**Hand-over after customer visit: flexible vacuum connection**

The customer builds ultra-high vacuum systems and bolts a pump to each chamber. The two ports never line up exactly, and they move when the system is baked. They want a short all-metal flexible coupling with a CF100 flange at each end. We expect to sell 300 a year.

**Fit**
- The gap between the two port faces is 110 mm.
- Both ports are CF100 to ISO 3669: 152 mm outside, 16 M8 bolts on 130.3 mm, with 16 mm washers. The sealing edge is on 115.3 mm, 0.65 mm under the face, and its outer slope falls at 20°.
- Gaskets are copper, 120.45 x 101.8 x 2 mm. Fitters tighten the bolts to 20 N m and bring their own bolts and gaskets.
- The hole patterns of the two ports can stand at any angle to each other. The flexible part must not be left twisted.
- Clear bore: at least 80 mm, for pumping speed.
- Mass: 4 kg at most, since one person holds it up while bolting.

**Movement**
- From 110 mm it must shorten by 12 mm, lengthen by 6 mm, or tilt by 6°, one at a time.
- A fitter sets the length by hand, so full travel may take 200 N at most, with no vacuum.
- The pipework is anchored and can take a pull of 1 kN along the axis under vacuum.
- Life: 5,000 full strokes.

**Vacuum**
- 1e-9 mbar inside, room air outside, baked at 200 °C.
- Helium leak rate: 1e-9 mbar l/s at most.
- Each closed joint is leak tested, so helium must be able to reach the gasket from outside.

**Design reasoning**

**What the two ports dictate**

The standard fixes both ends, so the free choices lie in the 110 mm between them. Three loads matter:
- **Bolts.** 20 N m on M8 gives about 20 / (0.2 × 0.008) = 12.5 kN each, or 200 kN for sixteen.
- **Air pressure.** 1 bar acts on the outside of the flexible wall and pulls the ends together.
- **Travel.** I rate the coupling at 14 mm shorter, 7 mm longer or 7° of tilt, a little beyond the request.

**Lining up sixteen holes**

1. **One end turns.** With two fixed flanges, the holes could be 11.25° out, and only twisting the bellows would close that. Two turning ends would work, but one already covers every angle, and the second adds a loose piece. So one flange is solid. The other is an inner ring that carries the seal, inside a loose bolt ring.

2. **The bolt ring pulls on a shoulder.** Its 14.3 mm deep counterbore takes the inner ring, as ISO 3669 sets out. The ring is 22 mm thick, which leaves a 7.7 mm shoulder. The full bolt load shears it at 200,000 / (π × 120.7 × 7.7) = 68 MPa. The rings touch between diameters 111.7 and 118.5, at 163 MPa. That is close to the 170 MPa yield of cold 304L, and above it in a bake, but it is an upper limit, because the flange faces take part of the load once they meet. The share left on the rings when hot has to be worked out before release; if it is above yield, they need a wider contact or a stronger steel.

3. **The ring finds its seat again.** Its 110.5 mm bore passes over the 109 mm bellows, so it can be slid back to show the sealing edge. It then hangs 0.75 mm low. A 20° cone behind the inner ring, 1 mm high, lifts it back on centre.

**Flexibility in 76 mm**

4. **A formed bellows.** An edge-welded bellows gives more travel per length. With the same 11 convolutions it would need over 20 ring welds, each a possible leak. A formed one needs two ring welds and one lengthwise seam, and it reaches the travel.

5. **Eleven folds at 7 mm pitch.** There are 75.7 mm between the backs of the fixed flange and the inner ring. Eleven folds take 75.5 mm with their root curves; a twelfth does not fit. The last fold lies inside the bolt ring, in length that would otherwise be idle.

6. **Folds 10 mm deep, from an 89 mm bore to 109 mm outside.** Deeper folds are softer but need a larger bore in the bolt ring. At 114 mm outside, with the same clearance, the contact with the inner ring shrinks to 0.9 mm wide and its pressure rises to about 600 MPa. At 109 mm the bellows also clears the washers, which leave a circle of 114.3 mm.

7. **One ply of 0.15 mm 316L strip, about 0.14 mm once formed.** Treating each side wall as a strip clamped at both edges, the rate is E × b × t³ / L³ = 193,000 × 311 × 0.14³ / 9.85³ = 172 N/mm. Twenty-two walls in series give about 8 N/mm, or 94 N at 12 mm. Strip twice as thick would be eight times stiffer and need about 750 N.

8. **Crests and roots with two 0.7 mm radii and a 1.5 mm flat.** The radii are five times the wall, which annealed 316L takes without cracking.

**Joining foil to a thick flange**

9. **A thin weld lip.** The foil would burn before a solid flange melted. A relief groove 2.5 mm wide therefore leaves a lip 0.4 mm wide and 1 mm high at each bore. The bellows' cuff lines the bore and its rim is rolled over the lip, which holds the two edges tight together for laser welding. The lip's top is 1.5 mm under the flange face, so the rolled rim stays below the 1.2 mm deep floor.

10. **Weld at the vacuum side.** The narrow gap behind the cuff then opens to the air and traps no gas. It also puts the welds about 19 and 13 mm from the folds. Bending in this foil dies out over roughly √(44.6 × 0.14) = 2.5 mm, so little of it reaches them.

**Sealing edges and test gas**

11. **Standard edge, recess of 120.7 mm.** With the faces closed, each flange holds half the gasket, 1.0 mm. The edge is 0.65 mm down and bites 0.35 mm. The faces are the stop.

12. **Two leak grooves in each face, midway between holes.** They are 1.3 mm deep in the fixed flange and 1.5 mm in the bolt ring, both deeper than the gasket's half. In the fixed flange, 1.3 mm only grazes the outer part of the sealing slope; 1.5 mm would cut 0.2 mm into it.

**Making 300 a year**

- **Fixed flange, 304L, 20 mm thick:** turned from a ring blank on both sides, with holes and grooves milled. The sealing slope lies in a trench only 2.7 mm wide beside the recess wall, so it is rough milled and the edge is ground last.
- **Inner ring, 304L:** turned, edge last. Its slope is open to the outside, so a turning tool reaches it. The relief groove is milled.
- **Bolt ring, 304:** turned, then drilled and grooved on the mill. It has no weld and sees only air, so it does not need the low-carbon grade.
- **Bellows, 316L:** strip rolled and butt welded into a tube, then hydroformed. The crest is 1.22 times the cuff diameter, a moderate stretch. Straight cuffs stay at both ends.
- **Bought in:** strip and ring blanks. Bolts and gaskets are the fitter's.

The turned pieces are passivated before welding, so no acid touches the foil. Nothing is plated or greased.

**Order of assembly**

1. Clean all pieces.
2. Slide the fixed flange onto the long cuff, roll the rim over the lip and weld.
3. Slide the bolt ring over the bellows, counterbore outward. It cannot go on later.
4. Slide the inner ring onto the short cuff, set length and parallelism in a jig, roll the rim and weld.
5. Turn the bolt ring to check that it is free, test with helium, clean and cap.

**Check against the brief**

| Target | Verdict |
|---|---|
| 110 mm gap, CF100 at both ends | Met |
| Any hole angle, no twist | Met; the ring turns freely until it is bolted |
| Bore at least 80 mm | Met, 89 mm |
| 4 kg at most | Met, 3.4 kg; 5 mm more on both flanges would exceed it |
| 12 mm shorter | Met for room. At 14 mm each pitch closes 1.3 mm, and the folds stay about 2.5 mm apart. The end crests stay 0.7 mm off the flanges |
| 6 mm longer, 6° tilt | Met for room; 7° moves the crest's edge 6.7 mm, within the 7 mm stretch |
| Ports out of line | Room for 1.6 mm sideways with no other movement: 3 × 109 × 1.6 / 77 = 6.8 mm at the crest's edge. The customer has yet to give the offset |
| 200 N at most by hand | Met by calculation, 94 N |
| 1 kN pull at most | Met: π/4 × 99² × 0.101 = 780 N, plus 47 N at 6 mm of stretch |
| 5,000 strokes | To be tested |
| 1e-9 mbar, 200 °C bake | Materials suit, also at the rated 1e-10 mbar and 250 °C; strength when hot to be tested |
| Leak rate | To be tested |
| Helium reaches the gasket | Met at both ends |

**Weak spots**
- The strip formula gives about 530 MPa in the folds at 14 mm of squeeze, and the vacuum adds up to 250 MPa. The cold work from forming may not cover all of that, so the life test comes first. The yield of the formed strip must also be measured against the 780 MPa total; if it falls short, more folds at a finer pitch must share the travel.
- There is no travel stop. The pipework must limit the stroke, or the folds take a permanent set. This stays open until the customer confirms that it does; if it can't, limit rods must be added between the flanges.
- The bolt ring turns stainless on stainless, so it must be turned only while unloaded.
- Nothing comes apart. A nicked edge or dented fold means a new coupling.

design.py (build123d, millimetres) builds the pieces and their assembly, and ends with product, the parts list, where each made piece names the folder of its shop programs. Its other words: bodies: what moves as one, the first standing still; joins: how the copies of a body hold; joints: a tree, each at 0 in the pose drawn; holds_by: the pair that keeps a setting, or hand, or load; stops: copies that meet at the end of a range; springs: their two ends; order: each copy with the way it comes from, and how far; show: about six seconds of the product at work; stands: false if it is held, hung or bolted down; mounted: what a wall, door or bench holds; set: formed after fitting; slack: loose by nature, but captive; flexes: a piece that bends as the hinge; part_of: the larger machine; yearly: how many are made in a year; spec: the ratings, loads, sizes and flows of such a product; turn: leaves its place by turning.

FILE: design.py
"""Formed bellows coupling for ultra-high vacuum, with one fixed and one rotatable CF100 flange."""
from math import radians, tan

from build123d import *


LENGTH = 110  # face to face

# Bolt holes, gasket recess, knife edge and leak grooves of both ends: CF100, ISO 3669
FLANGE_D = 152
BOLT_CIRCLE = 130.3
BOLT_HOLE_D = 8.4
BOLTS = 16
FIRST_BOLT = 180 / BOLTS  # each leak groove lies midway between two holes
RECESS_D = 120.7  # middle of the standard's 120.6 +0.2/0
KNIFE_D = 115.3
KNIFE_DEPTH = 0.65
KNIFE_SLOPE = 20  # air side, from the face
KNIFE_FLANK = 30  # vacuum side, from the axis
FLOOR_DEPTH = 1.2
FLOOR_D = KNIFE_D - 2 * (FLOOR_DEPTH - KNIFE_DEPTH) * tan(radians(KNIFE_FLANK))
LEAK_W = 2

# Edges
RIM_CHAMFER = 0.6
EDGE_BREAK = 0.2

# Fixed flange
FIXED_T = 20
FIXED_LEAK_DEPTH = 1.3
ROOT_R = 0.5  # between the slope and the recess wall
MARK_W = 1  # groove round the middle of the rim
MARK_DEPTH = 0.5

# Rotatable flange
RING_T = 22
RING_BORE = 110.5  # passes over the convolutions
THROAT_R = 0.6  # both edges of that bore, so that it glides on the crests
RING_LEAK_DEPTH = 1.5
SEAT_DEPTH = 14.3  # ISO 3669
INNER_D = RECESS_D - 0.2  # loose fit in the bolt ring
LEAD_W, LEAD_ANGLE = 1, 20  # cone behind the inner ring that lifts the bolt ring off the crests
LEAD_L = LEAD_W / tan(radians(LEAD_ANGLE))

# Bellows
BORE = 89
CREST_D = 109
PITCH = 7
FOLDS = 11  # the last lies inside the bolt ring
FOLD_DRAFT = 4  # of each side wall
FOLD_R = 0.7  # crests and roots keep a short flat between two of these radii
STRIP = 0.15  # one ply
WALL = 0.14  # the strip as thinned by forming
SQUEEZE, STRETCH = 14, 7  # rated travel
TILT = 7  # degrees either way at the free length

# Each cuff lines its flange's bore. Its rim is rolled over a thin weld lip, which a relief groove parts from the flange
CUFF_D = BORE + 2 * STRIP
SOCKET_D = CUFF_D + 0.1  # slip fit
LIP_W, LIP_R = 0.4, 0.2
LIP_D = SOCKET_D + 2 * LIP_W
LIP_DEPTH = 1.5  # the bead stays under the floor
RELIEF_W = 2.5
RELIEF_D = LIP_D + 2 * RELIEF_W
RELIEF_DEPTH = 2.5

AXIS_Z = FLANGE_D / 2
SEAT_X = LENGTH - SEAT_DEPTH
MIDDLE_X = (FIXED_T + SEAT_X) / 2
BELLOWS_X = MIDDLE_X - (FOLDS + 1) * PITCH / 2  # one pitch before the first crest
RING_TRAVEL = LENGTH - FIXED_T - RING_T


def slope_depth(diameter):
    """Depth of the knife edge's slope under the flange face."""
    return KNIFE_DEPTH + (diameter - KNIFE_D) / 2 * tan(radians(KNIFE_SLOPE))


def rims(builder, diameter):
    """The round edges of one diameter, from back to front."""
    circles = builder.edges().filter_by(GeomType.CIRCLE)
    return circles.filter_by(lambda edge: abs(2 * edge.radius - diameter) < 0.01).sort_by(Axis.Z)


def seal_hub(diameter, thickness):
    """The middle of a flange whose face is z = 0: knife edge, relief groove, weld lip and the cuff's socket."""
    with BuildPart() as hub:
        with BuildSketch(Plane.XZ):
            Polygon((SOCKET_D / 2, -thickness), (diameter / 2, -thickness), (diameter / 2, -slope_depth(diameter)),
                    (KNIFE_D / 2, -KNIFE_DEPTH), (FLOOR_D / 2, -FLOOR_DEPTH), (RELIEF_D / 2, -FLOOR_DEPTH),
                    (RELIEF_D / 2, -RELIEF_DEPTH), (LIP_D / 2, -RELIEF_DEPTH), (LIP_D / 2, -LIP_DEPTH),
                    (SOCKET_D / 2, -LIP_DEPTH), align=None)
        revolve(axis=Axis.Z)
        chamfer(rims(hub, SOCKET_D)[0], RIM_CHAMFER)
        fillet(rims(hub, SOCKET_D)[-1], LIP_R)
    return hub.part


def bolt_disc(thickness):
    """A chamfered disc with the bolt holes, its face at z = 0."""
    with BuildPart() as disc:
        with BuildSketch():
            Circle(FLANGE_D / 2)
        extrude(amount=-thickness)
        chamfer(rims(disc, FLANGE_D), RIM_CHAMFER)
        with PolarLocations(BOLT_CIRCLE / 2, BOLTS, FIRST_BOLT):
            Hole(BOLT_HOLE_D / 2)
        chamfer(rims(disc, BOLT_HOLE_D), EDGE_BREAK)
    return disc.part


def leak_grooves():
    """Two opposite slots that lead test gas from the rim to the gasket."""
    with BuildSketch() as slots:
        with PolarLocations((FLANGE_D + RECESS_D) / 4, 2, 90):
            SlotCenterToCenter((FLANGE_D - RECESS_D) / 2, LEAK_W)
    return slots.sketch


def make_fixed_flange():
    with BuildPart() as flange:
        add(bolt_disc(FIXED_T))
        Hole(RECESS_D / 2)
        add(seal_hub(RECESS_D, FIXED_T))
        fillet(rims(flange, RECESS_D)[0], ROOT_R)
        chamfer(rims(flange, RECESS_D)[-1], EDGE_BREAK)
        extrude(leak_grooves(), amount=-FIXED_LEAK_DEPTH, mode=Mode.SUBTRACT)
        with BuildSketch(Plane.XZ):
            with Locations((FLANGE_D / 2, -FIXED_T / 2)):
                Rectangle(2 * MARK_DEPTH, MARK_W)
        revolve(axis=Axis.Z, mode=Mode.SUBTRACT)
    return flange.part


def make_bellows():
    root, crest = (CUFF_D - WALL) / 2, (CREST_D - WALL) / 2
    lean = (crest - root) / 2 * tan(radians(FOLD_DRAFT))
    foot, top = PITCH / 4 + lean, PITCH / 4 - lean
    fold = [(root, -foot), (crest, -top), (crest, top), (root, foot)]
    folds = [(r, z + n * PITCH) for n in range(1, FOLDS + 1) for r, z in fold]
    near, far = LIP_DEPTH - WALL / 2 - BELLOWS_X, LENGTH - LIP_DEPTH + WALL / 2 - BELLOWS_X
    rim_r = LIP_R + SOCKET_D / 2 - root
    with BuildPart() as bellows:
        with BuildSketch(Plane.XZ):
            with BuildLine():
                FilletPolyline((LIP_D / 2, near), (root, near), *folds, (root, far), (LIP_D / 2, far),
                               radius=[rim_r, *[FOLD_R] * len(folds), rim_r])
            trace(line_width=WALL)
        revolve(axis=Axis.Z)
    return bellows.part


def make_inner_ring():
    # Carries the second knife edge inside the bolt ring
    with BuildPart() as ring:
        add(seal_hub(INNER_D, SEAT_DEPTH))
        chamfer(rims(ring, INNER_D)[0], LEAD_W, LEAD_L, reference=ring.faces().sort_by(Axis.Z)[0])
    return ring.part


def make_bolt_ring():
    # The counterbore's floor bears on the inner ring and its wall centres the gasket
    with BuildPart() as ring:
        add(bolt_disc(RING_T))
        CounterBoreHole(RING_BORE / 2, RECESS_D / 2, SEAT_DEPTH)
        fillet(rims(ring, RING_BORE), THROAT_R)
        chamfer(rims(ring, RECESS_D)[-1], EDGE_BREAK)
        extrude(leak_grooves(), amount=-RING_LEAK_DEPTH, mode=Mode.SUBTRACT)
    return ring.part


if __name__ == "__main__":
    assembly = Compound(children=[
        Location((0, 0, AXIS_Z), (0, -90, 0)) * make_fixed_flange(),  # Fixed flange-1
        Location((BELLOWS_X, 0, AXIS_Z), (0, 90, 0)) * make_bellows(),  # Bellows-1
        Location((LENGTH, 0, AXIS_Z), (0, 90, 0)) * make_inner_ring(),  # Inner ring-1
        Location((LENGTH, 0, AXIS_Z), (0, 90, 0)) * make_bolt_ring(),  # Bolt ring-1
    ])

product = {
    "name": "CF100 formed bellows coupling",
    "yearly": 300,
    "pieces": {
        "Fixed flange": {"folder": "fixed_flange", "material": "stainless steel 304L", "finish": "stainless steel"},
        "Bellows": {"folder": "bellows", "material": "stainless steel 316L", "finish": "stainless steel", "set": True},
        "Inner ring": {"folder": "inner_ring", "material": "stainless steel 304L", "finish": "stainless steel"},
        "Bolt ring": {"folder": "bolt_ring", "material": "stainless steel 304", "finish": "stainless steel"},
    },
    # The bellows is listed with the fixed end, though it spans from there to the free end
    "bodies": {"fixed end": ["Fixed flange-1", "Bellows-1"], "free end": ["Inner ring-1"], "bolt ring": ["Bolt ring-1"]},
    # Each cuff is slid in, its rim rolled down tight on the lip, and both edges laser welded from the vacuum side,
    # without filler; the gap behind the cuff opens to the air
    "joins": [["Bellows-1", "Fixed flange-1", "weld"], ["Bellows-1", "Inner ring-1", "weld"]],
    "joints": [
        # The pipework pushes, pulls and tilts the free end, and ends its travel; the bellows springs back.
        # It tilts about any cross axis and shifts 1.6 sideways, and all these moves share one stroke
        {"name": "flex", "type": "turn-slide", "on": "fixed end", "moves": "free end",
         "at": [MIDDLE_X, 0, AXIS_Z], "axis": [1, 0, 0], "about": [0, 0, 1],
         "range": {"slide": [-SQUEEZE, STRETCH], "turn": [-TILT, TILT]}, "flexes": "Bellows-1", "holds_by": "load"},
        # The bolt ring is loose but captive; the fitter's 16 M8 bolts clamp it against the inner ring
        {"name": "ring", "type": "turn-slide", "on": "free end", "moves": "bolt ring",
         "at": [LENGTH - SEAT_DEPTH / 2, 0, AXIS_Z], "axis": [1, 0, 0], "range": [-RING_TRAVEL, 0], "slack": True},
    ],
    "stops": [{"joint": "ring.slide", "at": 0, "between": ["Bolt ring-1", "Inner ring-1"]},
              {"joint": "ring.slide", "at": -RING_TRAVEL, "between": ["Bolt ring-1", "Fixed flange-1"]}],
    "springs": [{"copy": "Bellows-1", "from": ["fixed end", [FIXED_T, 0, AXIS_Z]],
                 "to": ["free end", [SEAT_X, 0, AXIS_Z]]}],
    "order": [
        {"put": ["Bellows-1"]},
        {"put": ["Fixed flange-1"], "from": [-1, 0, 0], "travel": 30},
        {"put": ["Bolt ring-1"], "from": [1, 0, 0], "travel": 30},
        {"put": ["Inner ring-1"], "from": [1, 0, 0], "travel": 30},
    ],
    "show": [
        {"move": {"ring.slide": -RING_T}, "seconds": 0.7},
        {"move": {"ring.slide": 0}, "seconds": 0.7},
        {"move": {"ring.turn": 45}, "seconds": 1},
        {"move": {"flex.slide": -SQUEEZE}, "seconds": 1},
        {"move": {"flex.slide": STRETCH}, "seconds": 1.1},
        {"move": {"flex.slide": 0}, "seconds": 0.5},
        {"move": {"flex.turn": TILT}, "seconds": 0.6},
        {"move": {"flex.turn": 0}, "seconds": 0.6},
    ],
    # In use both ends are bolted to anchored pipes, which bear the vacuum's pull of 780 N; one is listed
    "stands": False,
    "mounted": ["Fixed flange-1"],
    "part_of": "vacuum line",
    "spec": {
        "size": [LENGTH, FLANGE_D, FLANGE_D],
        "grams": 3400,
        # The rotatable face is the bolt ring and the inner ring together; gaskets and bolts are the fitter's
        "mates": [["Fixed flange-1", "CF100 flange", [0, 0, AXIS_Z], [-1, 0, 0]],
                  ["Bolt ring-1", "CF100 flange", [LENGTH, 0, AXIS_Z], [1, 0, 0]]],
        "vacuum": ["Fixed flange-1", "Bellows-1", "Inner ring-1"],
        "mbar": 1e-10,
        "bake_c": 250,
        "range_c": [20, 250],
        # The 1 bar is the air outside
        "flows": [{"of": "vacuum", "bar": 1, "in": [FIXED_T / 2, 0, AXIS_Z], "out": [LENGTH - SEAT_DEPTH / 2, 0, AXIS_Z],
                   "bore": BORE}],
    },
}
